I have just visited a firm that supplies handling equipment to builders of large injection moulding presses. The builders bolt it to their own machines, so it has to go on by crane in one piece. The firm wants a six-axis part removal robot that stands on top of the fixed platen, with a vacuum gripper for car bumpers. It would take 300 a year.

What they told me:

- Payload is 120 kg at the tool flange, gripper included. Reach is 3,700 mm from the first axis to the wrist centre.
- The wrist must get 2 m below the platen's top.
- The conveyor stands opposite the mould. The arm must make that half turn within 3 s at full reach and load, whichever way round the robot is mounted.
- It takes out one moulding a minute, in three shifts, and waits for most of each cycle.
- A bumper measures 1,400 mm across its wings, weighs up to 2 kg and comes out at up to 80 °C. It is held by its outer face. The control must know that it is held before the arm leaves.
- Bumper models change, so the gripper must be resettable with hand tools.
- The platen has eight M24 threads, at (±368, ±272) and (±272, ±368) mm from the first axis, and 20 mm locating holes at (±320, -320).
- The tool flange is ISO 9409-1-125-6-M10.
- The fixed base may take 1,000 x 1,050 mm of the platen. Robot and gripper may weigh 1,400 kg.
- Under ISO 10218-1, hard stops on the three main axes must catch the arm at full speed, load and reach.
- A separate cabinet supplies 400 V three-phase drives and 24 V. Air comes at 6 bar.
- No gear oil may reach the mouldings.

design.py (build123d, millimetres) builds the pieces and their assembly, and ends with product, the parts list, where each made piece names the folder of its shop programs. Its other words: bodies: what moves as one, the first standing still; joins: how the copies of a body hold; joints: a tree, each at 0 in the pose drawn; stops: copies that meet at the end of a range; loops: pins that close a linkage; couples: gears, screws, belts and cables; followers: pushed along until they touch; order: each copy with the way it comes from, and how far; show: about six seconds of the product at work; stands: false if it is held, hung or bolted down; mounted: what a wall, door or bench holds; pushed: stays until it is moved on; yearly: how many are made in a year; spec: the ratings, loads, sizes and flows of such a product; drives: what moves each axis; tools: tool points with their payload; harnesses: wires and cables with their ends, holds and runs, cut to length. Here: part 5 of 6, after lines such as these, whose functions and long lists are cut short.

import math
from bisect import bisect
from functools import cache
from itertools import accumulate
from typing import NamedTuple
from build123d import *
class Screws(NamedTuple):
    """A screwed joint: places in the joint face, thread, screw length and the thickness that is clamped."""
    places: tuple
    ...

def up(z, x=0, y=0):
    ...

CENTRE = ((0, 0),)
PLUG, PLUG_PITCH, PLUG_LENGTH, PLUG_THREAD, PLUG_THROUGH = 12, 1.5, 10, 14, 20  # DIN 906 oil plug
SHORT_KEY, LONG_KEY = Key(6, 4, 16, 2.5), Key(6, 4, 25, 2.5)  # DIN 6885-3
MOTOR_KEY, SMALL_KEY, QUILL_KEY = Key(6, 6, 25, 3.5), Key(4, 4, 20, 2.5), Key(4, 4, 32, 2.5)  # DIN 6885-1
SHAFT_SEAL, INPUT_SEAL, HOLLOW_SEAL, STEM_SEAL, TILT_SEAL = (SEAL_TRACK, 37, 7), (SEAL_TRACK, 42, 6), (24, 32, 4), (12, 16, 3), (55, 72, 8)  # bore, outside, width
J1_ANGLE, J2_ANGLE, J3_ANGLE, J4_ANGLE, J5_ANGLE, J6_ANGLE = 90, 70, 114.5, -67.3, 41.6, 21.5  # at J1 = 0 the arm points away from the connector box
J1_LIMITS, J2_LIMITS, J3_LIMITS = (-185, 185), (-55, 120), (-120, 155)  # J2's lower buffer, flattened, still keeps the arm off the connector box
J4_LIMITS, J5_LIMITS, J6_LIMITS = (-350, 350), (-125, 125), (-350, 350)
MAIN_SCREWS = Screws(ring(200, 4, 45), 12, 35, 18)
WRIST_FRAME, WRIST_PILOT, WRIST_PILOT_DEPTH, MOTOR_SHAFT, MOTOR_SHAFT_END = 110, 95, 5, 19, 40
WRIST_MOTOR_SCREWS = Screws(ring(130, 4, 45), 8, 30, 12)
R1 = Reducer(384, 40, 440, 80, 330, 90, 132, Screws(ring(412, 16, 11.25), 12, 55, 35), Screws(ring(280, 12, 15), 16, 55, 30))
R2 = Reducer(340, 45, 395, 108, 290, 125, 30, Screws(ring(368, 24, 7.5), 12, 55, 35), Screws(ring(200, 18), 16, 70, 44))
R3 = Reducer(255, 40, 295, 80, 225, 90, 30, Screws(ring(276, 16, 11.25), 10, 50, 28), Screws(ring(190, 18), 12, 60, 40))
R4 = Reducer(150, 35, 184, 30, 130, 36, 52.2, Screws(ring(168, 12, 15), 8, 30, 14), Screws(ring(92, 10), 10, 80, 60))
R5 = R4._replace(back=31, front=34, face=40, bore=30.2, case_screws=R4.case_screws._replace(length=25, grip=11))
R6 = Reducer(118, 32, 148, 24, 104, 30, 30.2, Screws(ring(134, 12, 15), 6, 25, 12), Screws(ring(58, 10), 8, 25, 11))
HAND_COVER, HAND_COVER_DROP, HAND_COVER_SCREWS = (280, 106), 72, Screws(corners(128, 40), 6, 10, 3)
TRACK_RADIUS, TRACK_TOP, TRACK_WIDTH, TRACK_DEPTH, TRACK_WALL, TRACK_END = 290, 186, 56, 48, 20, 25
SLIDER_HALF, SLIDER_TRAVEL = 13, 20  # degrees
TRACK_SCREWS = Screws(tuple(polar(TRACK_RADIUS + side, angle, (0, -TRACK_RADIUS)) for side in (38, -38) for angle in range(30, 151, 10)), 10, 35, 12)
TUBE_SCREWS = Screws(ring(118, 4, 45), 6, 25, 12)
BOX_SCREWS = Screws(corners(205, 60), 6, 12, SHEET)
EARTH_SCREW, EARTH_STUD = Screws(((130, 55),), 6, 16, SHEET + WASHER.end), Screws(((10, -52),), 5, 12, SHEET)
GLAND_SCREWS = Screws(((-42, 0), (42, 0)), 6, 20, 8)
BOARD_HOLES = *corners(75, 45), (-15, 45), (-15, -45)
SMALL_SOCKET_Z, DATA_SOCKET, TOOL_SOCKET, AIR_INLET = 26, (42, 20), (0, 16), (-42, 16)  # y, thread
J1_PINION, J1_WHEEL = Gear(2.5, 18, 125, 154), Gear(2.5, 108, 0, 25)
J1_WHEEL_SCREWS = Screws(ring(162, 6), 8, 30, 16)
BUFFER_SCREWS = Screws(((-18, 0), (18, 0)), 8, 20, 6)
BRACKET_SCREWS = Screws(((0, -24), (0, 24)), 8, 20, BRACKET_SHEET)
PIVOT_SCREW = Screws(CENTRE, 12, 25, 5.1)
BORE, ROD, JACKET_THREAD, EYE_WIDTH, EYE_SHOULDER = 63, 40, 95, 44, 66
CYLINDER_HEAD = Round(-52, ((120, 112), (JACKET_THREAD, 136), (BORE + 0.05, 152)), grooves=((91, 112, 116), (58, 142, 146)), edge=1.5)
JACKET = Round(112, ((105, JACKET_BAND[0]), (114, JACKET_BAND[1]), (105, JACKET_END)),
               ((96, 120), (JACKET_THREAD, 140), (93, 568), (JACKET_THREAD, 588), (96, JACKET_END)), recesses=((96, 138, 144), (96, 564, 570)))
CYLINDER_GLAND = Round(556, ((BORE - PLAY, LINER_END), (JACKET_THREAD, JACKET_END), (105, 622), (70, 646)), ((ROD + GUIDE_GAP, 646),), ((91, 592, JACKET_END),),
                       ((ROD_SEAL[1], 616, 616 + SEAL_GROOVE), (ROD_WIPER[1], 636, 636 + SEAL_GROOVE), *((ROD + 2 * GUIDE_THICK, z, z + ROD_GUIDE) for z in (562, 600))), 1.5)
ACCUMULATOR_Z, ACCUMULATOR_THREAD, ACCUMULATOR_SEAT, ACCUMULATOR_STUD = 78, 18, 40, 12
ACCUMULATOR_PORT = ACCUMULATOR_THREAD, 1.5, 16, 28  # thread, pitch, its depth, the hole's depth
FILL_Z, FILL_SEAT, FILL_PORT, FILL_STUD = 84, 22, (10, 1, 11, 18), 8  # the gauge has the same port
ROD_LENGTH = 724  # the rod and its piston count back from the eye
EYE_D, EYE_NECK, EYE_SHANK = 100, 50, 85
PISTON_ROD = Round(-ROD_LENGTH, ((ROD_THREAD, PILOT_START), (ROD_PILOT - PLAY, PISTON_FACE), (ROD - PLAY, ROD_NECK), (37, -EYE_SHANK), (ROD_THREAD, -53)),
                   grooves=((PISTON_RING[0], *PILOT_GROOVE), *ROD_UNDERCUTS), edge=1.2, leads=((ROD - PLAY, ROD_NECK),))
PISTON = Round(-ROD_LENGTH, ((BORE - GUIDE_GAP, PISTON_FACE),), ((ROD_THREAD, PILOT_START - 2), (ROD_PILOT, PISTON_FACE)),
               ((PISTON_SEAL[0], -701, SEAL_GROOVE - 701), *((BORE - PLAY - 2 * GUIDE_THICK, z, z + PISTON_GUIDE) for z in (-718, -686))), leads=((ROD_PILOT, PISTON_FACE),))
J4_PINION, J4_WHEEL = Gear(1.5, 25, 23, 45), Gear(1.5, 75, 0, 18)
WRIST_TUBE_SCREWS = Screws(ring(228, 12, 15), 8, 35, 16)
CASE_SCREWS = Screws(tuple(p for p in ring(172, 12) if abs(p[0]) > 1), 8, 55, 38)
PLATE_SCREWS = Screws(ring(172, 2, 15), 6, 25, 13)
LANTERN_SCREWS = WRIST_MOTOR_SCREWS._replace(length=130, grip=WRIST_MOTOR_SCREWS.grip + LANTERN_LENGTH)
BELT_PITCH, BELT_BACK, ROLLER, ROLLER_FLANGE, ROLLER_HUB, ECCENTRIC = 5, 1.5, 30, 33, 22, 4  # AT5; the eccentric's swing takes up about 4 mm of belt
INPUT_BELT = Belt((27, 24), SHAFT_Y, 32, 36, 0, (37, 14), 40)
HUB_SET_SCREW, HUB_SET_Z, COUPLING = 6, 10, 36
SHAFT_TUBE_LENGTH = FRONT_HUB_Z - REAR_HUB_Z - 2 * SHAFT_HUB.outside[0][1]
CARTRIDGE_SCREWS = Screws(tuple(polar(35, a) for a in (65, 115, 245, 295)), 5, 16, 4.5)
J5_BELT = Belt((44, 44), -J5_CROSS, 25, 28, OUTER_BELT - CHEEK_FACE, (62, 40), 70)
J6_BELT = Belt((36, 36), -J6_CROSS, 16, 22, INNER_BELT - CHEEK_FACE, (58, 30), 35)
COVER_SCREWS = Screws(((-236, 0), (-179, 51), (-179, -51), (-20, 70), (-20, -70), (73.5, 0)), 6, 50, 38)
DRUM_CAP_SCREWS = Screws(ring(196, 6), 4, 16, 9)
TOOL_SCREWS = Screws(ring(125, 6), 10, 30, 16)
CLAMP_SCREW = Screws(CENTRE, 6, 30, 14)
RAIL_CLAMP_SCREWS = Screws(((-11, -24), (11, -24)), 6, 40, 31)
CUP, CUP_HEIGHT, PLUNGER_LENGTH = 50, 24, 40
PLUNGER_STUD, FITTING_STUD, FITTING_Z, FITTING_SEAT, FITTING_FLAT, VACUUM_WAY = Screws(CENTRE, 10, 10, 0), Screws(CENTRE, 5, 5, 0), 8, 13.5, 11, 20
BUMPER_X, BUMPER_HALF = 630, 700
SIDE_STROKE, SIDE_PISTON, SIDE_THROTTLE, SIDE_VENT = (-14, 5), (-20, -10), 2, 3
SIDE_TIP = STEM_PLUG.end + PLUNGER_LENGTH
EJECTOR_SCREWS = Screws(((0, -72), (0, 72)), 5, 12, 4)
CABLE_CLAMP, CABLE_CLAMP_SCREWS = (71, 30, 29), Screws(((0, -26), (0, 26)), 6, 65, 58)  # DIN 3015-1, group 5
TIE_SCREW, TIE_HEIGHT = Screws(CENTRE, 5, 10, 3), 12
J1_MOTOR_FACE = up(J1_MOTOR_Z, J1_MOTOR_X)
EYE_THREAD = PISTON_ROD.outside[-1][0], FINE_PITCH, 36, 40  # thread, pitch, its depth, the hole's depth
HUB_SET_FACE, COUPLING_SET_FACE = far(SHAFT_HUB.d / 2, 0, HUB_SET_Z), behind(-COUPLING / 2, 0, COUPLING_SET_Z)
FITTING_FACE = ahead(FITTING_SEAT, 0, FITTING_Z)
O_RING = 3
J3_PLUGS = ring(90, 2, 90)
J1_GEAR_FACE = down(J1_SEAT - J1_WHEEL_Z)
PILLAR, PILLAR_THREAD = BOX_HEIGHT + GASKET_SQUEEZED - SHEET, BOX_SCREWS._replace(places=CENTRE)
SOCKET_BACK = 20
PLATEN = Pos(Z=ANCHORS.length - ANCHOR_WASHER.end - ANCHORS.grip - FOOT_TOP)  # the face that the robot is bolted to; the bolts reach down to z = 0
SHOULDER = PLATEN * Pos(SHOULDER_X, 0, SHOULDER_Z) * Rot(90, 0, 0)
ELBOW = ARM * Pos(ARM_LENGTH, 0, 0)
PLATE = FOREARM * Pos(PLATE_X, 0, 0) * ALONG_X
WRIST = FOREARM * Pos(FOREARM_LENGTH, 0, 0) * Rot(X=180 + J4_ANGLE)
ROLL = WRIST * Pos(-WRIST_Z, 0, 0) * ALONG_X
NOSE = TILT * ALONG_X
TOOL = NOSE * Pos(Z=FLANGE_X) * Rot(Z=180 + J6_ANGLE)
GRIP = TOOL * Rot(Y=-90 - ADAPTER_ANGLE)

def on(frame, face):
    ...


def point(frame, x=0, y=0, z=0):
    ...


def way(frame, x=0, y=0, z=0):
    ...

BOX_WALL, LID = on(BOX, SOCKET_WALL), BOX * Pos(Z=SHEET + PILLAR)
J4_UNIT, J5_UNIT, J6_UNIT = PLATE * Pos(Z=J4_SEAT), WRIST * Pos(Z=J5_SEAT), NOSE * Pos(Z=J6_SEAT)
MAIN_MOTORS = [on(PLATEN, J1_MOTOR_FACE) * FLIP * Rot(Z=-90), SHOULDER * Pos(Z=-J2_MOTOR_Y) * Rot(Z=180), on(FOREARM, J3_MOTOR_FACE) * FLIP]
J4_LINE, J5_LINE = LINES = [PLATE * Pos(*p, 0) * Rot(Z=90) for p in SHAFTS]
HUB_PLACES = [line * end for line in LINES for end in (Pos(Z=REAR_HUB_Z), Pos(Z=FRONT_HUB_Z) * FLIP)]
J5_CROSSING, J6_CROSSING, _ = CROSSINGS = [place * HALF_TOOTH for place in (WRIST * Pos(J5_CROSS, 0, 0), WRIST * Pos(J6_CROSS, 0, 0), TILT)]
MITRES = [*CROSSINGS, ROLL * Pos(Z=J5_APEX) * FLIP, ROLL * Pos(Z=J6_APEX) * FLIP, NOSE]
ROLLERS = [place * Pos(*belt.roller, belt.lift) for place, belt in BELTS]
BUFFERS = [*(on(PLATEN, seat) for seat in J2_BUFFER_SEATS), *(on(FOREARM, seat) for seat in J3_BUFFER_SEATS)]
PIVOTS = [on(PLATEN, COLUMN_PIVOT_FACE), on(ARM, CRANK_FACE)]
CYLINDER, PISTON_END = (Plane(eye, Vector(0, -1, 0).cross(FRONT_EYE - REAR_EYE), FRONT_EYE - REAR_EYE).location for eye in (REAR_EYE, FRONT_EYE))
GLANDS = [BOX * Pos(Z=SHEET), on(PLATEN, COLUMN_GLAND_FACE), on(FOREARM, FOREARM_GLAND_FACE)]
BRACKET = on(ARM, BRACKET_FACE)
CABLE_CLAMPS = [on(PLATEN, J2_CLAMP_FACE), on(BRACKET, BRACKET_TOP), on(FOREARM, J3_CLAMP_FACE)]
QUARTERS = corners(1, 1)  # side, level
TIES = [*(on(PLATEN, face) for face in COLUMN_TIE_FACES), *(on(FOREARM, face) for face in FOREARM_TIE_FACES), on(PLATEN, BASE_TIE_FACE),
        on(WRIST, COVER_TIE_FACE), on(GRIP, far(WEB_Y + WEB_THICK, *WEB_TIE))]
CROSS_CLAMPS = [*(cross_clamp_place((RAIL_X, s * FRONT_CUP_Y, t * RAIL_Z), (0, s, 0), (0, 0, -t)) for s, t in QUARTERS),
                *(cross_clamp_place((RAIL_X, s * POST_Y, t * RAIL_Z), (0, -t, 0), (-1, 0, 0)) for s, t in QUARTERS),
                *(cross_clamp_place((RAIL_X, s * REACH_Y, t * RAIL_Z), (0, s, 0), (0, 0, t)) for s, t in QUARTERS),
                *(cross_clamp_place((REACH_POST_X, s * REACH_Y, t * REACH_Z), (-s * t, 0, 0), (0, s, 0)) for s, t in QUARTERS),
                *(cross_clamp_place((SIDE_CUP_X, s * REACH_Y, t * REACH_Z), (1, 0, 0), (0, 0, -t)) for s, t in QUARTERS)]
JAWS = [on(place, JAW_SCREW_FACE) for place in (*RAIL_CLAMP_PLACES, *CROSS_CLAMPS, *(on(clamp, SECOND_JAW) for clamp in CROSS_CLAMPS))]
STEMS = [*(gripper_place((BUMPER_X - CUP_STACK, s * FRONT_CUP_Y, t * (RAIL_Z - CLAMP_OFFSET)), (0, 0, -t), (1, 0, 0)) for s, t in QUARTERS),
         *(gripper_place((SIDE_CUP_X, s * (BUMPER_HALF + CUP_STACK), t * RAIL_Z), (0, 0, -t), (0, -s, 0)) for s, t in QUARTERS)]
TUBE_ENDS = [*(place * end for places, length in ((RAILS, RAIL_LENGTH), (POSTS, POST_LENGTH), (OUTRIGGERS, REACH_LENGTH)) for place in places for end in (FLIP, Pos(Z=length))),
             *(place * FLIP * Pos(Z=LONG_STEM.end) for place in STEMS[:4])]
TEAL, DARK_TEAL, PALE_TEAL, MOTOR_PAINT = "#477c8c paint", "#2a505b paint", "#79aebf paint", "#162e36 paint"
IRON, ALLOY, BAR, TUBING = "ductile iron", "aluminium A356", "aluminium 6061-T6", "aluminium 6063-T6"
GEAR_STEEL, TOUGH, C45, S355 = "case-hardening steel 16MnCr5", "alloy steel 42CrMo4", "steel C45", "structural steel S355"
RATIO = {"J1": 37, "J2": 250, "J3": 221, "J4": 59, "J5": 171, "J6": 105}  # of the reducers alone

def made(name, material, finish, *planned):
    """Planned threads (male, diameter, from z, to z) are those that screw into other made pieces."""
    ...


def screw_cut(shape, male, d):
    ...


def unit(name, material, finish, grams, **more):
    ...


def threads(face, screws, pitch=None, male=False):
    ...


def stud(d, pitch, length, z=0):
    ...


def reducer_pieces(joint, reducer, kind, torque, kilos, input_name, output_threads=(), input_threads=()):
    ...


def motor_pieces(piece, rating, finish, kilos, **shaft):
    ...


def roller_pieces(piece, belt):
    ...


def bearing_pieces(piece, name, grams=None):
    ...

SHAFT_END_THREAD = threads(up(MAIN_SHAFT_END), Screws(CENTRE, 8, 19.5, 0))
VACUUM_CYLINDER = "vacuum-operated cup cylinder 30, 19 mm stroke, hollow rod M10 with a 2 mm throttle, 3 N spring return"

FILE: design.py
CAP_SCREWS = {
    "Cable tube screw": TUBE_SCREWS, "Centre gear screw": J1_WHEEL_SCREWS, "Main motor screw": MAIN_SCREWS, "Earth screw": EARTH_SCREW,
    "Roller screw": J6_BELT.screw, "Long roller screw": J5_BELT.screw, "Input roller screw": INPUT_BELT.screw, "Buffer screw": BUFFER_SCREWS, "Stop cover screw": TRACK_SCREWS,
    "Pivot screw": PIVOT_SCREW, "Elbow motor screw": WRIST_MOTOR_SCREWS, "Wrist tube screw": WRIST_TUBE_SCREWS, "Gear case screw": CASE_SCREWS,
    "Bearing plate screw": PLATE_SCREWS, "J6 motor screw": LANTERN_SCREWS, "Cartridge screw": CARTRIDGE_SCREWS, "Belt cover screw": COVER_SCREWS,
    "Drum cap screw": DRUM_CAP_SCREWS, "Gland screw": GLAND_SCREWS, "Cable clamp screw": CABLE_CLAMP_SCREWS, "Tie mount screw": TIE_SCREW,
    "Bracket screw": BRACKET_SCREWS, "Tool screw": TOOL_SCREWS, "Rail clamp screw": RAIL_CLAMP_SCREWS, "Clamp screw": CLAMP_SCREW, "Ejector screw": EJECTOR_SCREWS,
    "Hand hole cover screw": HAND_COVER_SCREWS,
    **{f"J{k} case screw": r.case_screws for k, r in enumerate((R1, R2, R3, R4, R5, R6), 1)},
    **{f"J{k} output screw": r.output_screws for k, r in enumerate((R1, R2, R3, R4, R5, R6), 1)}}

PIECES = {
    **made("Foot", S355, DARK_TEAL), **made("Base", IRON, DARK_TEAL), **made("Cable tube", S355, "steel"),
    **made("Stop slider", TOUGH, "blackened steel"), **made("Stop cover", S355, DARK_TEAL), **made("J1 buffer", "mild steel S235", "blackened steel"),
    **made("Hand hole cover", "steel DC01", DARK_TEAL),
    **made("Connector box", "steel DC01", DARK_TEAL), **made("Box lid", "steel DC01", DARK_TEAL), **made("Lid gasket", "foam", "black rubber"),

    **made("Resolver board", "FR4", "green"), **made("Column", IRON, TEAL), **made("J1 pinion", GEAR_STEEL, "steel"),
    **made("J1 centre gear", GEAR_STEEL, "steel"), **made("Lower arm", IRON, TEAL), **made("Hub cover", "aluminium 5052-H32", TEAL),
    **made("Cable bracket", "mild steel S235", TEAL), **made("Pivot pin", TOUGH, "steel"), **made("Retaining plate", C45, TEAL),
    **made("Cylinder head", C45, DARK_TEAL, *screw_cut(CYLINDER_HEAD, True, JACKET_THREAD)),
    **made("Cylinder jacket", TOUGH, DARK_TEAL, *screw_cut(JACKET, False, JACKET_THREAD)), **made("Cylinder liner", S355, "steel"),
    **made("Cylinder gland", IRON, DARK_TEAL, *screw_cut(CYLINDER_GLAND, True, JACKET_THREAD)),
    **made("Piston rod", TOUGH, "chrome", *screw_cut(PISTON_ROD, True, EYE_THREAD[0])),
    **made("Piston", IRON, "steel", *screw_cut(PISTON, False, EYE_THREAD[0])),
    **made("Rod eye", C45, TEAL, (False, EYE_THREAD[0], -EYE_SHANK, EYE_THREAD[2] - EYE_SHANK)),
    **made("Forearm housing", ALLOY, TEAL), **made("Shaft hub", S355, "steel"),
    **made("Wrist tube", ALLOY, TEAL), **made("Gear case", BAR, TEAL), **made("Bearing plate", BAR, "aluminium"),
    **made("Motor lantern", BAR, "aluminium"), **made("J4 pinion shaft", GEAR_STEEL, "steel"), **made("J4 gear", GEAR_STEEL, "steel"),
    **made("J5 input shaft", TOUGH, "steel"), **made("J5 hollow shaft", TOUGH, "steel"), **made("J6 centre shaft", GEAR_STEEL, "steel"),
    **made("Wrist fork", ALLOY, TEAL), **made("Bearing cartridge", C45, "steel"), **made("J5 cross shaft", TOUGH, "steel"),
    **made("J6 cross shaft", TOUGH, "steel"), **made("Long cartridge", C45, "steel"), **made("J5 quill", TOUGH, "steel"),
    **made("Belt cover", ALLOY, TEAL), **made("Drum cap", BAR, TEAL), **made("Tilt housing", ALLOY, TEAL), **made("Tool flange", TOUGH, TEAL),
    **made("Adapter disc", BAR, PALE_TEAL), **made("Adapter web", BAR, PALE_TEAL), **made("Gripper plate", BAR, PALE_TEAL),
    **made("Rail clamp", BAR, PALE_TEAL), **made("Cross clamp", BAR, PALE_TEAL), **made("Stem plug", BAR, "aluminium"),
    **made("Rail", TUBING, PALE_TEAL), **made("Post", TUBING, PALE_TEAL), **made("Outrigger", TUBING, PALE_TEAL), **made("Long stem", TUBING, PALE_TEAL),

    **motor_pieces("J1 motor", "6 kW (20 kW for 5 s), 28.6 Nm, 24 A, high inertia", DARK_TEAL, (26, 3.5), threads=SHAFT_END_THREAD),
    **motor_pieces("Arm motor", "6 kW (20 kW for 5 s), 28.6 Nm, 24 A", TEAL, (21, 2.6), threads=SHAFT_END_THREAD),
    **motor_pieces("Elbow motor", "2.4 kW, 7.6 Nm, 5.5 A", MOTOR_PAINT, (9, 1)),
    **motor_pieces("J6 motor", "1.5 kW, 4.8 Nm, 3.5 A", MOTOR_PAINT, (6, 0.7)),
    **reducer_pieces("J1", R1, "hollow two-stage", 3100, (34, 42, 5), "reducer input", input_threads=threads(J1_GEAR_FACE, J1_WHEEL_SCREWS)),
    **reducer_pieces("J2", R2, "two-stage", 7000, (35, 66, 0.9), "input gear"),
    **reducer_pieces("J3", R3, "two-stage", 3700, (13, 30, 0.9), "input gear", threads(up(R3.face), Screws(J3_PLUGS, PLUG, PLUG_LENGTH, 0), PLUG_PITCH)),
    **reducer_pieces("J4", R4, "hollow", 790, (3, 5, 1), "reducer input"),
    **reducer_pieces("J5", R5, "flanged", 790, (3, 5.5, 0.28), "reducer input"),
    **reducer_pieces("J6", R6, "flanged", 300, (1.5, 3.2, 0.75), "reducer input"),
    **bearing_pieces("Shaft bearing", "sealed ball bearing 20x42x12, type 6004 C3", 69),
    **bearing_pieces("End bearing", "BEARING 6002"), **bearing_pieces("Thin bearing", "BEARING 6804"),
    **bearing_pieces("Pinion bearing", "sealed ball bearing 25x62x17, type 6305 C3", 240),
    **bearing_pieces("Tilt bearing", "sealed ball bearing 55x80x13, type 61911", 190),
    **bearing_pieces("J1 pinion bearing", "sealed ball bearing 55x80x13, type 61911 C3", 190),
    **bearing_pieces("Eye bearing", "sealed spherical roller bearing 35x72x28, type BS2-2207-2RS", 520),
    "Needle bearing": unit("drawn cup needle roller bearing 12x16x10, type HK1210", "bearing steel 100Cr6", "steel", 4.6),
    "Mitre gear": unit("hardened mitre gear, module 2.5, 20 teeth, keyed bore 20", GEAR_STEEL, "steel", 130),
    "Shim": unit("shim ring DIN 988 20x28x0.5", "spring steel", "steel", 1.2),
    "Small pulley": unit("toothed pulley AT5, 24 teeth, 36 wide, keyed bore 20", C45, "steel", 175),
    "Large pulley": unit("toothed pulley AT5, 27 teeth, 36 wide, keyed bore 20", C45, "steel", 250),
    "Wide pulley": unit("toothed pulley AT5, 44 teeth, 28 wide, keyed bore 20", "aluminium 7075-T6", "aluminium", 235),
    "Cheek pulley": unit("toothed pulley AT5, 36 teeth, 22 wide, keyed bore 20", "aluminium 7075-T6", "aluminium", 115),
    # At peak torque these belts pull 640, 390 and 320 N; at top speed their teeth bear 810, 720 and 470 N.
    "J5 input belt": unit("toothed belt 32 AT5 280, generation III", "TPU", "black rubber", 31),
    "J5 belt": unit("toothed belt 25 AT5 600, generation III", "TPU", "black rubber", 52),
    "J6 belt": unit("toothed belt 16 AT5 420, generation III", "TPU", "black rubber", 23),
    **roller_pieces("Input roller", INPUT_BELT), **roller_pieces("Wide roller", J5_BELT), **roller_pieces("Cheek roller", J6_BELT),
    "Long roller spacer": unit("spacer sleeve 16x6.6x38", C45, "zinc steel", 50), "Short roller spacer": unit("spacer sleeve 16x6.6x10", C45, "zinc steel", 13),
    "Drive shaft": unit(f"high-modulus carbon fibre tube 34x30, {SHAFT_TUBE_LENGTH} long", "carbon fibre", "black plastic", 445),
    "Coupling": unit("rigid sleeve coupling, keyed bores 19 and 12", C45, "blackened steel", 340,
                     threads=threads(COUPLING_SET_FACE, Screws(CENTRE, HUB_SET_SCREW, (COUPLING - MOTOR_SHAFT) / 2, 2))),
    **{name: unit("parallel key DIN 6885 A {}x{}x{}".format(*key), C45, "steel", grams) for name, key, grams in (
        ("Key", SHORT_KEY, 2.8), ("Long key", LONG_KEY, 4.5), ("Hub key", MOTOR_KEY, 6.7), ("Small key", SMALL_KEY, 2.4), ("Quill key", QUILL_KEY, 3.9))},
    "Circlip": unit("circlip DIN 471 20x1.2", "spring steel", "blackened steel", 2),
    "J4 circlip": unit("circlip DIN 471 45x1.75", "spring steel", "blackened steel", 9, flexible=True),
    "Nose circlip": unit("circlip DIN 471 15x1", "spring steel", "blackened steel", 0.7, flexible=True),
    "Seat circlip": unit("circlip DIN 472 32x1.2", "spring steel", "blackened steel", 2.5, flexible=True),
    "Input circlip": unit("circlip DIN 471 25x1.2", "spring steel", "blackened steel", 2, flexible=True),
    "Throat circlip": unit("circlip DIN 472 62x2", "spring steel", "blackened steel", 12, flexible=True),
    "Eye circlip": unit("circlip DIN 472 72x2.5", "spring steel", "blackened steel", 18, flexible=True),
    "Cable tube seal": unit("double-lip shaft seal 100x120x12", "rubber FKM", "black rubber", 50),
    "J3 input seal": unit("double-lip shaft seal 28x47x7", "rubber FKM", "black rubber", 11),
    **{name: unit("shaft seal {}x{}x{}".format(*sizes), "rubber FKM", "black rubber", grams) for name, sizes, grams in (
        ("Shaft seal", SHAFT_SEAL, 6), ("Input seal", INPUT_SEAL, 8), ("Hollow shaft seal", HOLLOW_SEAL, 3), ("Stem seal", STEM_SEAL, 1), ("Tilt seal", TILT_SEAL, 20))},
    "Sealing cap": unit("sealing cap 16x3", "rubber NBR", "black rubber", 1), "Port cap": unit("sealing cap 28x7", "rubber NBR", TEAL, 5),
    "Sealing washer": unit("sealing ring DIN 7603 A 8x14x1", "copper", "copper", 1),
    "Piston seal": unit("piston seal ISO 7425-1 63x52x4.2, 400 bar", "TPU", "black rubber", 4),
    "Rod seal": unit("rod seal ISO 7425-2 40x51x4.2, 400 bar", "TPU", "black rubber", 3),
    "Rod wiper": unit("double-acting wiper 40x46.8x4.2", "TPU", "black rubber", 2),
    "Oil plug": unit("screw plug DIN 906 M12x1.5", C45, "blackened steel", 7, threads=stud(PLUG, PLUG_PITCH, PLUG_LENGTH)),
    # Squeezed by 55%, these buffers take 7.7 J a cm3: 4.6 kJ at J2 and 2.5 kJ at J3. An overrun at rated load and speed brings at most 4.5 and 2.2 kJ,
    # with the motor's rotor and with gravity over the stroke. They are renewed after a crash.
    "Buffer": unit("polyurethane stop buffer 70x100x90, 95 Shore A, on a steel plate", "TPU", "black rubber", 980),
    "Small buffer": unit("polyurethane stop buffer 110x38x84, 95 Shore A, on a steel plate", "TPU", "#477c8c plastic", 540),
    # Folding up, the wrist would meet the lower arm at 161 degrees. By 160.5 this block has taken 2.0 kJ, at a steady 120 kN; the overrun brings 1.8 kJ.
    "Crush block": unit("pre-crushed aluminium honeycomb crash absorber 110x38x88, 32 MPa, on a steel plate", "aluminium 5052-H32", TEAL, 330),
    "Tube bush": unit("push-in cable bush for a 90 bore", "PA6", "black plastic", 32),
    "Accumulator": unit("diaphragm accumulator 1.4 l, 330 bar, charged to 100 bar, sealed stud M18x1.5", TOUGH, DARK_TEAL, 7000, threads=stud(*ACCUMULATOR_PORT[:2], ACCUMULATOR_STUD)),
    "Fill coupling": unit("test coupling 630 bar with cap, sealed stud M10x1", C45, DARK_TEAL, 70, threads=stud(*FILL_PORT[:2], FILL_STUD)),
    "Pressure gauge": unit("pressure gauge 40, 400 bar, damped, sealed stud M10x1", "stainless steel 304", DARK_TEAL, 90, threads=stud(*FILL_PORT[:2], FILL_STUD)),
    "Rod guide ring": unit("slit guide ring 40x43x9.5, bronze-filled", "PTFE", "brown plastic", 5, flexible=True),
    "Piston guide ring": unit("slit guide ring 60x63x5.4, bronze-filled", "PTFE", "brown plastic", 4, flexible=True),
    **{name: {"bought": f"ORING {bore}x{O_RING}"} for name, bore in (
        ("J1 O-ring", R1.body - 5), ("J2 O-ring", R2.body - 5), ("J3 O-ring", R3.body - 5), ("Wrist O-ring", R4.body - 5), ("J6 O-ring", R6.body - 5),
        ("Liner O-ring", 58), ("Jacket O-ring", 91), ("Tube O-ring", 95), ("J1 face O-ring", 230), ("Cartridge O-ring", 50), ("Drum cap O-ring", 182))},
    "Motor O-ring": {"bought": "ORING 110x2.5"}, "Wrist face O-ring": {"bought": "ORING 110x2.5"}, "Piston O-ring": {"bought": "ORING 24x2.5"},
    "Back-up ring": unit("cut back-up ring ISO 3601-4 24x28x1.4", "PTFE", "white plastic", 0.5, flexible=True),
    "Lid washer": {"bought": "NYLON M6"}, "Earth washer": {"bought": "ISO7089 M6"}, "Earth stud": {"bought": "STUD M5x12"}, "Earth nut": {"bought": "ISO4032 M5"},
    **{name: {"bought": f"ISO4762 M{screws.size}x{screws.length}"} for name, screws in CAP_SCREWS.items()},
    "Pinion screw": {"bought": "ISO4762 M8x80"}, "Input gear screw": {"bought": "ISO4762 M8x100"}, "Board screw": {"bought": "ISO4762 M3x8"},
    "Socket screw": {"bought": "ISO4762 M4x12"}, "Socket nut": {"bought": "ISO4032 M4"},
    "Anchor bolt": {"bought": "ISO4017 M24x100", "finish": "blackened steel"}, "Anchor washer": {"bought": "ISO7089 M24", "finish": "blackened steel"},
    "Flattened pin": unit("hardened locating pin 20x80 with a diamond head", "bearing steel 100Cr6", "steel", 170),
    "Lid screw": {"bought": "ISO7380 M6x12"}, "Hub cover screw": {"bought": "ISO7380 M5x12", "finish": TEAL}, "Set screw": {"bought": "ISO4026 M6x6"},
    "J1 buffer pin": unit("slotted spring pin ISO 8752 6x45", "spring steel", "blackened steel", 6),
    "Base dowel": {"bought": "ISO2338 20x80"}, "Dowel": {"bought": "ISO2338 6x20"}, "Long dowel": {"bought": "ISO2338 6x40"}, "Tool dowel": {"bought": "ISO2338 10x24"},
    "Standoff": {"bought": "STANDOFF M3x10"}, "Data socket nut": {"bought": "ISO4035 M20x1.5"}, "Lock nut": {"bought": "ISO4035 M16x1.5"},
    "Pillar": unit(f"hexagon spacer M6x{PILLAR}, male and female", C45, "zinc steel", 77, threads=stud(6, 1, BOX_SCREWS.length) + threads(up(PILLAR), PILLAR_THREAD)),
    "Motor socket": unit("heavy-duty bulkhead socket size 24B, 500 V, three 4-pin modules 40 A and three 8-pin modules 16 A", "aluminium A380", "grey paint", 350),
    "Data socket": unit("M23 panel socket, 12 pins", "brass C360", "nickel", 70, threads=stud(DATA_SOCKET[1], 1.5, SOCKET_BACK)),
    "Tool socket": unit("M12 panel socket, 8 pins", "brass C360", "nickel", 40, threads=stud(TOOL_SOCKET[1], 1.5, SOCKET_BACK)),
    "Air inlet": unit("bulkhead push-in fitting, 10 bar", "brass C360", "nickel", 40, threads=stud(AIR_INLET[1], 1.5, SOCKET_BACK)),
    "Cable gland": unit("split flange cable gland 28 with a socket for conduit 36", "PA6", "black plastic", 70), "Small cable gland": unit("split flange cable gland 10", "PA6", "black plastic", 60),
    "Cable clamp half": unit("half of a pipe clamp DIN 3015-1, group 5, 38", "PP", "black plastic", 28),
    "Tie mount": unit("screw-on cable tie mount", "PA6", "black plastic", 3),
    "Tube cap": unit("ribbed end plug for tube 30x2", "LDPE", "#79aebf plastic", 2, flexible=True),
    "Spring plunger": unit("spring plunger M10, 10 mm stroke, hollow", "brass C360", "nickel", 80,
                           threads=stud(10, 1.5, PLUNGER_STUD.length) + threads(up(PLUNGER_LENGTH), PLUNGER_STUD)),
    "Suction cup": unit("bellows suction cup 50 for 160 C, with M10 nipple", "rubber FKM", "black rubber", 22, threads=stud(10, 1.5, PLUNGER_STUD.length)),
    "Elbow fitting": unit("swivel push-in elbow M5 for 6 mm hose", "brass C360", "nickel", 10, threads=stud(5, 0.8, FITTING_STUD.length)),
    "Side cylinder": unit(VACUUM_CYLINDER, BAR, PALE_TEAL, 130, threads=threads(FITTING_FACE, FITTING_STUD)),
    "Side cylinder rod": unit(VACUUM_CYLINDER, BAR, "aluminium", 45, threads=threads(up(SIDE_TIP), PLUNGER_STUD)),
    "Ejector": unit("vacuum ejector 6 bar, 65 l/min, -0.85 bar, with 24 V 2 W valve, vacuum switch set to -0.65 bar and four open outlets", "PA6-GF30", "#5f93a3 plastic", 450),
    "Blanking plug": unit("blanking plug for an 8 mm push-in port, 10 bar", "PA6", "black plastic", 1.5),
    "Bumper": unit("car bumper moulding", "PP", "#1f3d47 plastic", 1700, prop=True),
}


def some(name, *numbers):
    return [f"{name}-{k}" for k in numbers]


def each(name, count, batch=0):
    return some(name, *range(batch * count + 1, (batch + 1) * count + 1))


def screws(name, *batches):
    return [copy for batch in batches or (0,) for copy in each(name, len(CAP_SCREWS[name].places), batch)]


def one(*names):
    return [f"{name}-1" for name in names]


def rings(name, *numbers):
    return some(f"{name} inner ring", *numbers) + some(f"{name} outer ring", *numbers)


def motor_copies(name, number=1):
    return [f"{name}-{number}", f"{name} shaft-{number}"]


MOTORS = [motor_copies("J1 motor"), *(motor_copies(name, k) for name in ("Arm motor", "Elbow motor") for k in (1, 2)), motor_copies("J6 motor")]


def main_motor_copies(k):
    return [MOTORS[k - 1][0], f"Motor O-ring-{k}", *screws("Main motor screw", k - 1)]


def pivot_copies(k):
    return [f"{name}-{k}" for name in ("Pivot pin", "Eye bearing inner ring", "Retaining plate", "Pivot screw")]


def cable_clamp_copies(k):
    return [*some("Cable clamp half", k, k + len(CABLE_CLAMPS)), *screws("Cable clamp screw", k - 1)]


def line_copies(k):
    return [*(f"{name}-{k}" for name in ("Elbow motor shaft", "Drive shaft", "Set screw", "Hub key", INNER, "End bearing inner ring")), *each("Shaft hub", 2, k - 1)]


def cross_copies(k):
    return [f"Mitre gear-{k}", f"Shim-{k}", f"Key-{k}", *CROSS_DRIVES[k - 1], *some("Circlip", k, k + 6), *each(INNER, 2, k)]


INNER, OUTER = "Shaft bearing inner ring", "Shaft bearing outer ring"
CROSS_SHAFTS, CARTRIDGE_COPIES = ("J5 cross shaft-1", *each("J6 cross shaft", 2)), ("Long cartridge-1", *each("Bearing cartridge", 2))
CROSS_DRIVES = ("Long key-1", "Wide pulley-1"), ("Key-7", "Cheek pulley-1"), ("Key-8", "Cheek pulley-2")
BODIES = {
    "base": one("Base", "J1 reducer output"),
    "column": [*one("Column", "J1 reducer case", "J1 O-ring", "Cable tube seal", "J2 reducer case", "J2 O-ring", "Tie mount", "Tie mount screw"),
               *screws("J1 case screw"), *screws("J2 case screw"), *main_motor_copies(1), *main_motor_copies(2), *pivot_copies(1), *each("Oil plug", 4),
               *each("Buffer", 2), *screws("Buffer screw", 0, 1), "J1 pinion bearing outer ring-1", "Cable gland-2", *screws("Gland screw", 1), *cable_clamp_copies(1)],
    "J1 stop": one("Stop slider"),
    "J1 gear": [*one("J1 reducer input", "J1 centre gear"), *screws("Centre gear screw")],
    "J1 rotor": one("J1 motor shaft", "J1 pinion", "Pinion screw", "J1 pinion bearing inner ring"),
    "J2 rotor": one("Arm motor shaft", "J2 input gear", "Sealing washer", "Input gear screw"),
    "lower arm": [*one("Lower arm", "J2 reducer output", "J3 reducer output"), *screws("J2 output screw"), *screws("J3 output screw"), *each("Hub cover", 2),
                  *each("Hub cover screw", 12), *pivot_copies(2), *some("Oil plug", 5, 6), *cable_clamp_copies(2), "Cable bracket-1", *screws("Bracket screw")],
    "cylinder": [*one("Cylinder head", "Cylinder jacket", "Cylinder liner", "Cylinder gland", "Accumulator", "Liner O-ring", "Eye bearing outer ring", "Eye circlip"),
                 *one("Rod seal", "Rod wiper", "Fill coupling", "Pressure gauge"), *each("Rod guide ring", 2), *each("Jacket O-ring", 2)],
    "piston": [*one("Piston rod", "Piston", "Rod eye", "Piston seal", "Piston O-ring", "Back-up ring"), *each("Piston guide ring", 2), "Eye bearing outer ring-2", "Eye circlip-2"],
    "forearm": [*one("Forearm housing", "J3 reducer case", "J3 O-ring", "J3 input seal", "Wrist tube", "Gear case", "Bearing plate", "Dowel", "Motor lantern",
                     "J6 motor", "J4 reducer case", "Wrist O-ring", "Long dowel", "J5 input belt", "Small cable gland"),
                *screws("J3 case screw"), *main_motor_copies(3), *each("Elbow motor", 2), *screws("Elbow motor screw", 0, 1), *screws("Wrist tube screw"),
                *screws("Gear case screw"), *screws("Bearing plate screw"), *screws("J6 motor screw"), *screws("J4 case screw"),
                *some(OUTER, 1, 2, 9), *each("End bearing outer ring", 2),
                *some("Oil plug", 7, 8), *one("Crush block", "Small buffer"), *screws("Buffer screw", 2, 3), *screws("Gland screw", 2), *cable_clamp_copies(3),
                *each("Tie mount", 5)[1:], *each("Tie mount screw", 5)[1:], *each("Input seal", 2), *one("Hollow shaft seal", "Input roller hub", "Input roller screw")],
    "J3 rotor": ["Arm motor shaft-2", "J3 input gear-1", "Sealing washer-2", "Input gear screw-2"],
    "J4 gear": one("J4 reducer input", "J4 gear", "J4 circlip"),
    "J4 rotor": ["J4 pinion shaft-1", *line_copies(1)],
    "J5 rotor": [*one("J5 input shaft", "Small pulley"), "Long key-4", *some("Circlip", 11, 12), *line_copies(2)],
    "fork": [*one("Wrist fork", "J4 reducer output", "J5 reducer case", "Belt cover", "Drum cap", "J5 belt", "J6 belt", "Pinion bearing outer ring", "Tilt bearing inner ring"),
             "Wrist O-ring-2", *screws("J4 output screw"), *screws("J5 case screw"), *screws("Belt cover screw"), *screws("Drum cap screw"), *CARTRIDGE_COPIES,
             *screws("Cartridge screw", 0, 1, 2), *each(OUTER, 8)[2:], "Thin bearing outer ring-1", "End bearing outer ring-3", *some("Dowel", 2, 3), *some("Oil plug", 9, 10, 14, 15),
             "Tie mount-7", "Tie mount screw-7", *each("Shaft seal", 3), *each("Cartridge O-ring", 3), *one("Wide roller hub", "Cheek roller hub", "Roller screw"),
             *one("Wrist face O-ring", "Drum cap O-ring", "Long roller spacer", "Short roller spacer", "Long roller screw", "Port cap", "Seat circlip")],
    "input roller": one("Input roller"), "J5 roller": one("Wide roller"), "J6 roller": one("Cheek roller"),
    "J5 quill": [*one("J5 quill", "J5 reducer input", "Quill key"), "Wide pulley-2", "Long key-2", "Thin bearing inner ring-1"],
    "J5 cross": [CROSS_SHAFTS[0], *cross_copies(1)],
    "J5 hollow": [*one("J5 hollow shaft", "Large pulley", "Pinion bearing inner ring", "Stem seal", "Needle bearing"), f"{INNER}-9",
                  "Mitre gear-4", "Shim-4", "Key-4", "Long key-3", *some("Circlip", 4, 10, 13)],
    "tilt": [*one("Tilt housing", "J5 reducer output", "J6 reducer case", "J6 O-ring", "Tilt bearing outer ring", "Throat circlip"), "Pinion bearing outer ring-2",
             *screws("J5 output screw"), *screws("J6 case screw"), *some("Oil plug", 11, 12, 16, 17), "Tilt seal-1", "Wrist face O-ring-2"],
    "J6 input": ["J6 reducer input-1", "Mitre gear-6", "Shim-6", "Key-6", "Circlip-6", "Pinion bearing inner ring-2", "Input circlip-1"],
    "J6 sleeve": [CROSS_SHAFTS[2], "Stem seal-2", *cross_copies(3)],
    "J6 cross": [CROSS_SHAFTS[1], "Sealing cap-1", *cross_copies(2)],
    "J6 rotor": [*one("J6 centre shaft", "Coupling", "J6 motor shaft", "Small key", "Nose circlip"), "Set screw-3", "Mitre gear-5", "Shim-5", "Key-5",
                 "Circlip-5", "End bearing inner ring-3"],
    "tool": [*one("Tool flange", "J6 reducer output", "Adapter disc", "Tool dowel", "Gripper plate", "Blanking plug"), *screws("J6 output screw"), *screws("Tool screw"),
             *each("Cross clamp", len(CROSS_CLAMPS)), *each("Clamp screw", len(JAWS)), *each("Tube cap", len(TUBE_ENDS)), "Tie mount-8", "Tie mount screw-8",
             *(copy for name in ("Adapter web", "Rail", "Ejector") for copy in each(name, 2)),
             *(copy for name in ("Rail clamp", "Post", "Outrigger", "Long stem", "Stem plug", "Spring plunger", "Suction cup", "Side cylinder", "Ejector screw")
               for copy in each(name, 4)),
             *each("Rail clamp screw", 8), *each("Elbow fitting", 8)],
    **{f"side cup {k}": [f"Side cylinder rod-{k}", f"Suction cup-{k + 4}"] for k in range(1, 5)},
    "moulding": one("Bumper"),
}

STEM_COPIES = each("Long stem", 4)
CAPPED = [*(copy for copy in each("Rail", 2) + each("Post", 4) + each("Outrigger", 4) for _ in range(2)), *STEM_COPIES]
CLAMPED = [*zip(some("Rail", 1, 1, 2, 2) * 3 + each("Outrigger", 4) * 2,
                each("Long stem", 4) + some("Post", 1, 2, 2, 1) + each("Outrigger", 4) + some("Post", 3, 4, 4, 3) + each("Side cylinder", 4))]
JOURNALS = {INNER: [*one("J4 pinion shaft", "J5 input shaft"), *(shaft for shaft in CROSS_SHAFTS for _ in range(2)), "J5 hollow shaft-1"],
            "End bearing inner ring": one("J4 pinion shaft", "J5 input shaft", "J6 centre shaft"), "Thin bearing inner ring": one("J5 quill"),
            "J1 pinion bearing inner ring": one("J1 pinion")}
CLIP_SEATS = [*CROSS_SHAFTS, *one("J5 hollow shaft", "J6 centre shaft", "J6 reducer input"), *CROSS_SHAFTS,
              *one("J5 hollow shaft", "J5 input shaft", "J5 input shaft", "J5 hollow shaft")]
JOINS = [
    *([f"{name}-{k}", shaft, "press"] for name, shafts in JOURNALS.items() for k, shaft in enumerate(shafts, 1)),
    *([copy, seat, "press"] for copy, seat in zip(
        rings("Pinion bearing", 1, 2) + one("Tilt bearing outer ring") + rings("Eye bearing", 1, 2),
        [*one("J5 hollow shaft", "J6 reducer input", "Wrist fork", "Tilt housing"), "Tilt housing-1",
         *each("Pivot pin", 2), *one("Cylinder head", "Rod eye")])),
    *([f"Circlip-{k}", shaft, "snap"] for k, shaft in enumerate(CLIP_SEATS, 1)), ["J4 circlip-1", "J4 reducer input-1", "snap"],
    ["Nose circlip-1", "J6 centre shaft-1", "snap"], ["Seat circlip-1", "Wrist fork-1", "snap"],
    ["Input circlip-1", "J6 reducer input-1", "snap"], ["Throat circlip-1", "Tilt housing-1", "snap"], ["Needle bearing-1", "J5 hollow shaft-1", "press"],
    ["Dowel-1", "Forearm housing-1", "press"], ["Long dowel-1", "Gear case-1", "press"], ["Dowel-2", "Wrist fork-1", "press"], ["Port cap-1", "Belt cover-1", "press"],
    ["Dowel-3", "Wrist fork-1", "press"], ["Tool dowel-1", "Tool flange-1", "press"], ["Pivot pin-1", "Column-1", "press"], ["Pivot pin-2", "Lower arm-1", "press"],
    ["Base dowel-1", "Foot-4", "press"], ["Flattened pin-1", "Foot-3", "press"], ["Blanking plug-1", "Ejector-2", "press"],
    ["Cable tube seal-1", "Column-1", "press"], ["J3 input seal-1", "Forearm housing-1", "press"], ["Lid gasket-1", "Box lid-1", "glue"],
    ["Cylinder liner-1", "Cylinder head-1", "press"], ["Eye circlip-1", "Cylinder head-1", "snap"], ["Eye circlip-2", "Rod eye-1", "snap"],
    *([copy, seat, "snap"] for name, seat in (("Rod guide ring", "Cylinder gland-1"), ("Piston guide ring", "Piston-1")) for copy in each(name, 2)),
    *([copy, "Connector box-1", "press"] for copy in each("Standoff", len(BOARD_HOLES))),
    *([f"J1 buffer pin-{k}", copy, "press"] for k in (1, 2) for copy in ("Base-1", f"J1 buffer-{k}")),
    *([copy, "Cable tube-1", "press"] for copy in each("Tube bush", 2)),
    *([f"Shaft seal-{k}", seat, "press"] for k, seat in enumerate(CARTRIDGE_COPIES, 1)), *([copy, "Bearing plate-1", "press"] for copy in each("Input seal", 2)),
    ["Hollow shaft seal-1", "Bearing plate-1", "press"], ["Tilt seal-1", "Tilt housing-1", "press"], ["Stem seal-1", "J5 hollow shaft-1", "press"],
    ["Stem seal-2", CROSS_SHAFTS[2], "press"], ["Sealing cap-1", CROSS_SHAFTS[1], "press"], ["Earth stud-1", "Box lid-1", "press"],
    *([f"Shaft hub-{k + 1}", f"Drive shaft-{k // 2 + 1}", "glue"] for k in range(4)),  # epoxy
    *([copy, other, "weld"] for copy in each("Adapter web", 2) for other in one("Adapter disc", "Gripper plate")),  # MIG fillets
    *([f"Stem plug-{k}", stem, "press"] for k, stem in enumerate(STEM_COPIES, 1)),
    *([f"Tube cap-{k}", copy, "press"] for k, copy in enumerate(CAPPED, 1)),
    *([f"Rail clamp-{k}", copy, "clamp"] for k, copy in enumerate(some("Rail", 1, 1, 2, 2), 1)),
    *([f"Cross clamp-{k}", copy, "clamp"] for k, pair in enumerate(CLAMPED, 1) for copy in pair),
]


def hinge(name, parent, frame, moves=None, limits=None, drawn=0, sense=1):
    joint = {"name": name, "type": "hinge", "on": parent, "moves": moves or name, "at": point(frame), "axis": way(frame, z=sense)}
    return joint | {"range": [limit - drawn for limit in limits]} if limits else joint


JOINTS = [
    hinge("J1", "base", PLATEN, "column", J1_LIMITS, J1_ANGLE),
    hinge("J2", "column", SHOULDER, "lower arm", J2_LIMITS, J2_ANGLE),
    hinge("J3", "lower arm", ELBOW, "forearm", J3_LIMITS, J3_ANGLE, -1),
    hinge("J4", "forearm", J4_UNIT, "fork", J4_LIMITS, J4_ANGLE),
    hinge("J5", "fork", WRIST, "tilt", J5_LIMITS, J5_ANGLE),
    hinge("J6", "tilt", TOOL, "tool", J6_LIMITS, J6_ANGLE),
    hinge("J1 stop", "base", PLATEN * Pos(Z=TRACK_TOP - TRACK_DEPTH / 2), limits=(-SLIDER_TRAVEL, SLIDER_TRAVEL)),
    hinge("cylinder", "column", PIVOTS[0]),
    {"name": "piston", "type": "slide", "on": "cylinder", "moves": "piston", "at": point(PISTON_END, z=-ROD_LENGTH), "axis": way(CYLINDER, z=1), "range": [-10, 335]},
    hinge("J1 gear", "column", PLATEN), hinge("J1 rotor", "column", on(PLATEN, J1_MOTOR_FACE)),
    hinge("J2 rotor", "column", SHOULDER), hinge("J3 rotor", "forearm", ELBOW),
    hinge("J4 gear", "forearm", PLATE), hinge("J4 rotor", "forearm", J4_LINE),
    hinge("J5 quill", "fork", WRIST), hinge("J5 cross", "fork", J5_CROSSING), hinge("J5 hollow", "fork", PLATE), hinge("J5 rotor", "forearm", J5_LINE),
    hinge("J6 input", "tilt", NOSE), hinge("J6 sleeve", "tilt", WRIST), hinge("J6 cross", "fork", J6_CROSSING), hinge("J6 rotor", "fork", PLATE),
    hinge("input roller", "forearm", ROLLERS[0], sense=-1), hinge("J5 roller", "fork", ROLLERS[1]), hinge("J6 roller", "fork", ROLLERS[2]),
    *({"name": f"side cup {k}", "type": "slide", "on": "tool", "moves": f"side cup {k}", "at": point(place), "axis": way(place, z=1), "range": list(SIDE_STROKE),
       "after": {"moulding": 400}, "holds_by": "load"} for k, place in enumerate(STEMS[4:], 1)),
    {"name": "moulding", "type": "slide", "on": "tool", "moves": "moulding", "at": point(GRIP, BUMPER_X), "axis": way(GRIP, x=1), "range": [0, 400],
     "comes_out": True, "holds_by": ["Suction cup-1", "Bumper-1"]},
]


def geared(follows, drive, ratio, *between, **more):
    return {"follows": follows, "drive": drive, "ratio": ratio, "between": list(between), **more}


COUPLES = [
    *(geared(rotor, joint, -RATIO[joint], f"{joint} {part}-1", f"{joint} reducer output-1", unit=True) for joint, rotor, part in (
        ("J1", "J1 gear", "reducer input"), ("J2", "J2 rotor", "input gear"), ("J3", "J3 rotor", "input gear"),
        ("J4", "J4 gear", "reducer input"), ("J5", "J5 quill", "reducer input"), ("J6", "J6 input", "reducer input"))),
    geared("J1 rotor", "J1 gear", -J1_WHEEL.teeth / J1_PINION.teeth, "J1 pinion-1", "J1 centre gear-1"),
    geared("J4 rotor", "J4 gear", -J4_WHEEL.teeth / J4_PINION.teeth, "J4 pinion shaft-1", "J4 gear-1"),
    {"follows": "J5 cross", "drive": "J5 quill", "between": each("Wide pulley", 2), "belt": "J5 belt-1"},
    geared("J5 hollow", "J5 cross", 1, "Mitre gear-4", "Mitre gear-1"),
    {"follows": "J5 rotor", "drive": "J5 hollow", "between": ["Small pulley-1", "Large pulley-1"], "belt": "J5 input belt-1"},
    geared("J6 sleeve", "J6 input", -1, "Mitre gear-3", "Mitre gear-6"),
    {"follows": "J6 cross", "drive": "J6 sleeve", "between": each("Cheek pulley", 2), "belt": "J6 belt-1"},
    geared("J6 rotor", "J6 cross", 1, "Mitre gear-5", "Mitre gear-2"),
    {"follows": "input roller", "drive": "J5 hollow", "between": ["Input roller-1", "Large pulley-1"], "belt": "J5 input belt-1"},
    {"follows": "J5 roller", "drive": "J5 quill", "between": ["Wide roller-1", "Wide pulley-2"], "belt": "J5 belt-1"},
    {"follows": "J6 roller", "drive": "J6 sleeve", "between": ["Cheek roller-1", "Cheek pulley-2"], "belt": "J6 belt-1"},
]


def drive(axis, rated, peak, speed, **more):
    return {"joint": f"J{axis}", "by": MOTORS[axis - 1], "rated": rated, "peak": peak, "speed": speed, "brake": True, **more}

# A reducer is rated by its mean speed over the cycle: 15 rpm for the main axes, 5 rpm for the wrist, which stands still for most of a moulding cycle.
# The main motors give 1.2 Nm/A and so generate 320 V at J2's 4,375 rpm; a lift at top speed lasts under 2 s and stays below their rated torque.
DRIVES = [
    drive(1, 3100, 7800, 105),  # 6 x 37 = 222
    drive(2, 6000, 16000, 105),  # 250; the balancer, filled to 105 bar, adds 4,200 Nm with the arm level
    drive(3, 3700, 9300, 110),  # 221
    drive(4, 1100, 1960, 130),  # 3 x 59 = 177
    drive(5, 850, 1960, 130, **{"with": "J4"}),  # 27/24 x 171 = 192
    drive(6, 420, 800, 195, **{"with": "J4"}),  # 105; its motor turns with J5 too
]


def put(copies, frame=None, travel=0, **direction):
    """A step of the assembly: the copies come in from that direction of the frame, or else from its z; a negative travel turns it round."""
    step = {"put": [copies] if isinstance(copies, str) else copies}
    if frame is None:
        return step
    return step | {"from": [math.copysign(1, travel) * v for v in way(frame, **direction or {"z": 1})], "travel": abs(travel)}


def slipped(copies, frame, *moves):
    """A step with several straight moves, given from the copies' place outward."""
    return {"put": copies, "path": [point(Rot(*frame.orientation), *move) for move in moves]}


def group(name, *steps):
    return {"group": name, "steps": list(steps)}


def reducer_copies(joint, third="reducer input"):
    return one(f"{joint} reducer case", f"{joint} reducer output", *([f"{joint} {third}"] if third else []))


def main_motor_steps(k, travel, gear, *fixings):
    place = MAIN_MOTORS[k - 1]
    return [group(f"J{k} motor", put(MOTORS[k - 1]), put(f"Motor O-ring-{k}", place, 70), put(gear, place, 60), *(put(copy, place, 160) for copy in fixings)),
            put(f"@J{k} motor", place, -travel), put(screws("Main motor screw", k - 1), place, -360)]


def mitre_steps(k, travel=30):
    place = MITRES[k - 1]
    return [put(f"Shim-{k}", place, -travel), put(f"Key-{k}", place, 20, x=1), put(f"Mitre gear-{k}", place, -travel), put(f"Circlip-{k}", place, -travel)]


def cartridge_steps(k):
    """Each bearing is pressed up to the shaft's collar from its own end, so that neither crosses the seal's track."""
    shaft, (key, pulley) = CROSSINGS[k - 1], CROSS_DRIVES[k - 1]
    return [group(f"cross shaft {k}", put(CROSS_SHAFTS[k - 1]), put(rings("Shaft bearing", 2 * k + 1), shaft, -40), *mitre_steps(k),
                  *(put(copy, shaft, 10) for copy in ([], ["Sealing cap-1"], ["Stem seal-2"])[k - 1])),
            group(f"cartridge {k}", put(CARTRIDGE_COPIES[k - 1]), put(f"Cartridge O-ring-{k}", shaft, -55), put(f"Shaft seal-{k}", shaft, 30),
                  put(f"@cross shaft {k}", shaft, -130), put(rings("Shaft bearing", 2 * k + 2), shaft, 50)),
            put(f"@cartridge {k}", WRIST, 90), put(screws("Cartridge screw", k - 1), WRIST, 80),
            put(key, shaft, 10, x=1), put(pulley, shaft, 40), put(f"Circlip-{k + 6}", shaft, 10)]


def belt_steps(k, belt, roller, screw, *spacer):
    """The belt slides onto its pulleys; the roller goes in beside it, and is swung out to tension it."""
    place = ROLLERS[k]
    return [*(put(copy, place, 80) for copy in (belt, *spacer)),
            slipped(one(f"{roller} hub", roller), place, (0, -ECCENTRIC, 0), (0, 0, 80)), put(screw, place, 80)]


def drive_shaft_steps(k):
    """The shaft is fixed to the wrist on the bench, in plain view."""
    return [group(f"drive shaft {k}", put(f"Drive shaft-{k}"), put(f"Shaft hub-{2 * k - 1}", PLATE, -20), put(f"Shaft hub-{2 * k}", PLATE, 20)),
            put(f"@drive shaft {k}", PLATE, -300), put(f"Set screw-{k}", HUB_PLACES[2 * k - 1], 20, y=1)]


def buffer_steps(copies, first):
    return [step for k, copy in enumerate(copies, first) for step in (put(copy, BUFFERS[k], 30), put(screws("Buffer screw", k), BUFFERS[k], 100))]


def tie_steps(*numbers):
    return [put(f"{name}-{k}", TIES[k - 1], 30) for k in numbers for name in ("Tie mount", "Tie mount screw")]


def clamped_steps(first, copies, travel, *directions):
    return [put(f"{copies}-{first + k}", GRIP, travel, **direction) for k, direction in enumerate(directions)]


SIDES, FORWARD = [{"y": s} for s, _ in QUARTERS], [{"x": 1}] * 4
ORDER = [
    group("J1 reducer", put(reducer_copies("J1")), put("J1 O-ring-1", PLATEN, 60), put("J1 face O-ring-1", PLATEN, -20),
          put("J1 centre gear-1", PLATEN, 20), put(screws("Centre gear screw"), PLATEN, 50)),
    group("base", put("Base-1"), put(["Stop slider-1", *each("J1 buffer", 2)], PLATEN, 60), put(each("J1 buffer pin", 2), PLATEN, 60),
          put("Stop cover-1", PLATEN, 70), put(screws("Stop cover screw"), PLATEN, 40), *tie_steps(6)),
    group("cable tube", put("Cable tube-1"), put("Tube O-ring-1", PLATEN, 220), put("Tube bush-1", PLATEN, -20), put("Tube bush-2", PLATEN, 20)),
    group("turntable", put("Column-1"), put("Cable tube seal-1", PLATEN, -110), put("@J1 reducer", PLATEN, -90), put(screws("J1 case screw"), PLATEN, -120),
          put("@base", PLATEN, -70), put(screws("J1 output screw"), PLATEN, -130), put("@cable tube", PLATEN, -300), put(screws("Cable tube screw"), PLATEN, -90)),
    put(each("Foot", 4)), put(one("Base dowel", "Flattened pin"), PLATEN, 60), put("@turntable", PLATEN, 50),
    put(each("Anchor washer", 8), PLATEN, 20), put(each("Anchor bolt", 8), PLATEN, 110),
    group("box", put("Connector box-1"), put(each("Standoff", len(BOARD_HOLES)), PLATEN, -20), put("Resolver board-1", PLATEN, 140),
          put(each("Board screw", len(BOARD_HOLES)), PLATEN, 140), put(one("Motor socket", "Data socket", "Tool socket", "Air inlet"), BOX_WALL, 40),
          put(each("Socket screw", 4), BOX_WALL, 40), put([*each("Socket nut", 4), "Data socket nut-1", *each("Lock nut", 2)], BOX_WALL, -30)),
    put("@box", PLATEN, 60), put(each("Pillar", 4), PLATEN, 160), put("Cable gland-1", PLATEN, 150), put(screws("Gland screw"), PLATEN, 160),
    put("Earth washer-1", PLATEN, 150), put("Earth screw-1", PLATEN, 160),
    group("J1 pinion", put("J1 pinion-1"), put(rings("J1 pinion bearing", 1), PLATEN, -80)),
    *main_motor_steps(1, 500, "@J1 pinion", "Pinion screw-1"),

    group("J2 reducer", put(reducer_copies("J2", None)), put("J2 O-ring-1", SHOULDER, -50)),
    put("@J2 reducer", SHOULDER, 200), put(screws("J2 case screw"), SHOULDER, 150), *buffer_steps(each("Buffer", 2), 0),
    put("Lower arm-1", SHOULDER, 120), put(screws("J2 output screw"), SHOULDER, 150),
    *main_motor_steps(2, 250, "J2 input gear-1", "Sealing washer-1", "Input gear screw-1"),
    group("J3 reducer", put(reducer_copies("J3", None)), put("J3 O-ring-1", SHOULDER, -50), put(some("Oil plug", 5, 6), SHOULDER, 20)),
    group("forearm", put("Forearm housing-1"), put("J3 input seal-1", SHOULDER, 80), put("@J3 reducer", SHOULDER, 80), put(screws("J3 case screw"), SHOULDER, 120),
          *buffer_steps(one("Crush block", "Small buffer"), 2)),
    put("@forearm", SHOULDER, -100), put(screws("J3 output screw"), SHOULDER, 140),
    *main_motor_steps(3, 250, "J3 input gear-1", "Sealing washer-2", "Input gear screw-2"),

    *(step for k, (copy, place) in enumerate(zip(("Cable gland-2", "Small cable gland-1"), GLANDS[1:]), 1)
      for step in (put(copy, place, 20), put(screws("Gland screw", k), place, 50))),
    *tie_steps(1, 2, 3, 4, 5), put("Cable bracket-1", BRACKET, 30), put(screws("Bracket screw"), BRACKET, 40),
    *(put(f"Cable clamp half-{k}", place, 30) for k, place in enumerate(CABLE_CLAMPS * 2, 1)),
    *(put(screws("Cable clamp screw", k), place, 70) for k, place in enumerate(CABLE_CLAMPS)),

    # The seat circlip rides in loose on the centre shaft, and pliers set it through the empty cartridge seat above it.
    group("centre shaft", put("J6 centre shaft-1"), *mitre_steps(5, 80), put("Seat circlip-1", PLATE, 20), put(rings("End bearing", 3), PLATE, 15), put("Nose circlip-1", PLATE, 10)),
    group("hollow shaft", put("J5 hollow shaft-1"), put("Needle bearing-1", PLATE, 15), *mitre_steps(4, 40), put(rings("Pinion bearing", 1), PLATE, -200), put("Stem seal-1", PLATE, -10)),
    group("J4 reducer", put(reducer_copies("J4")), put("Wrist O-ring-1", PLATE, -80), put("Wrist face O-ring-1", PLATE, 20)),
    group("gear case", put("Gear case-1"), put("Long dowel-1", PLATE, -30), put("@J4 reducer", PLATE, 120), put(screws("J4 case screw"), PLATE, 60)),
    # The J6 input shaft takes its bearing on the press table, and is pressed into the tilt housing and secured there; the reducer then slides onto it.
    group("J6 input shaft", put("J6 reducer input-1"), put(rings("Pinion bearing", 2), NOSE, -60), put("Input circlip-1", NOSE, -30), *mitre_steps(6)),
    group("J6 reducer", put(reducer_copies("J6", None)), put("J6 O-ring-1", NOSE, -140)),
    group("hand", put("Tilt housing-1"), put("Tilt seal-1", WRIST, 30), put(rings("Tilt bearing", 1), WRIST, 30),
          put("@J6 input shaft", NOSE, 160), put("Throat circlip-1", NOSE, 130), put("@J6 reducer", NOSE, 80), put(screws("J6 case screw"), NOSE, 50),
          put("Tool flange-1", NOSE, 20), put(screws("J6 output screw"), NOSE, 50), put("Tool dowel-1", NOSE, 20)),
    group("J5 reducer", put(reducer_copies("J5")), put("Wrist O-ring-2", WRIST, 30), put("Wrist face O-ring-2", WRIST, 20)),
    group("quill", put("J5 quill-1"), put("Long key-2", WRIST, 20, x=1), put("Wide pulley-2", WRIST, 40), put(rings("Thin bearing", 1), WRIST, 15)),
    group("bearing plate", put("Bearing plate-1"), put(rings("Shaft bearing", 1), PLATE, 25), put(rings("Shaft bearing", 2), PLATE, 25),
          put([*each("Input seal", 2), "Hollow shaft seal-1"], PLATE, 15), put(one("J4 pinion shaft", "J5 input shaft"), PLATE, 100),
          put(rings("End bearing", 1), PLATE, 15), put(rings("End bearing", 2), PLATE, 15)),
    group("J6 motor", put(MOTORS[5]), put("Coupling-1", PLATE, 50), put("Set screw-3", ROLL, -20, x=1)),
    group("wrist", put("Wrist fork-1"), put("@centre shaft", PLATE, -190), put("@hollow shaft", PLATE, -260), put("@gear case", PLATE, -210),
          put(screws("J4 output screw"), PLATE, -160), put("J4 gear-1", PLATE, -120), put("J4 circlip-1", PLATE, -100),
          put("@bearing plate", PLATE, -100), put(screws("Bearing plate screw"), PLATE, -40), put(rings("Shaft bearing", 9), PLATE, -90),
          put(some("Circlip", 12, 13), PLATE, -80), put(["Long key-3", "Small key-1"], ROLL, 15, x=1), put("Long key-4", J4_LINE, 15, x=1),
          put(one("Large pulley", "Small pulley"), PLATE, -80), put(some("Circlip", 10, 11), PLATE, -45), *belt_steps(0, "J5 input belt-1", "Input roller", "Input roller screw-1"),
          put(each("Hub key", 2), J4_LINE, 15, x=1), put("Motor lantern-1", PLATE, -100), put("@J6 motor", PLATE, -80), put(screws("J6 motor screw"), PLATE, -340),
          *cartridge_steps(1), *cartridge_steps(2), put("@hand", NOSE, 200), *cartridge_steps(3), put("@quill", WRIST, 270),
          put("Quill key-1", WRIST, 20, x=1), put("@J5 reducer", WRIST, -90), put(screws("J5 case screw") + screws("J5 output screw"), WRIST, -110),
          *belt_steps(2, "J6 belt-1", "Cheek roller", "Roller screw-1", "Short roller spacer-1"),
          *belt_steps(1, "J5 belt-1", "Wide roller", "Long roller screw-1", "Long roller spacer-1"),
          put(some("Dowel", 2, 3), WRIST, 80), put("Belt cover-1", WRIST, 80), put(screws("Belt cover screw"), WRIST, 100), put("Port cap-1", WRIST, 15),
          group("drum cap", put("Drum cap-1"), put("Drum cap O-ring-1", WRIST, 15)),
          put("@drum cap", WRIST, -20), put(screws("Drum cap screw"), WRIST, -30), *drive_shaft_steps(1), *drive_shaft_steps(2),
          put("Wrist tube-1", PLATE, -1480), put(screws("Gear case screw"), PLATE, -400)),
    put("Dowel-1", PLATE, 20), put("@wrist", PLATE, 1140),
    *({"put": [copy], "path": [[50 * v for v in way(PLATE, z=1)], [120 * v for v in way(PLATE, *p)]]} for copy, p in zip(screws("Wrist tube screw"), WRIST_TUBE_SCREWS.places)),
    # The rear hubs now lie just inside the motors' bores, where the fitter sees and turns them.
    *(step for k in range(2) for step in (put(MOTORS[k + 3], PLATE, -50), put(screws("Elbow motor screw", k), PLATE, -300))),
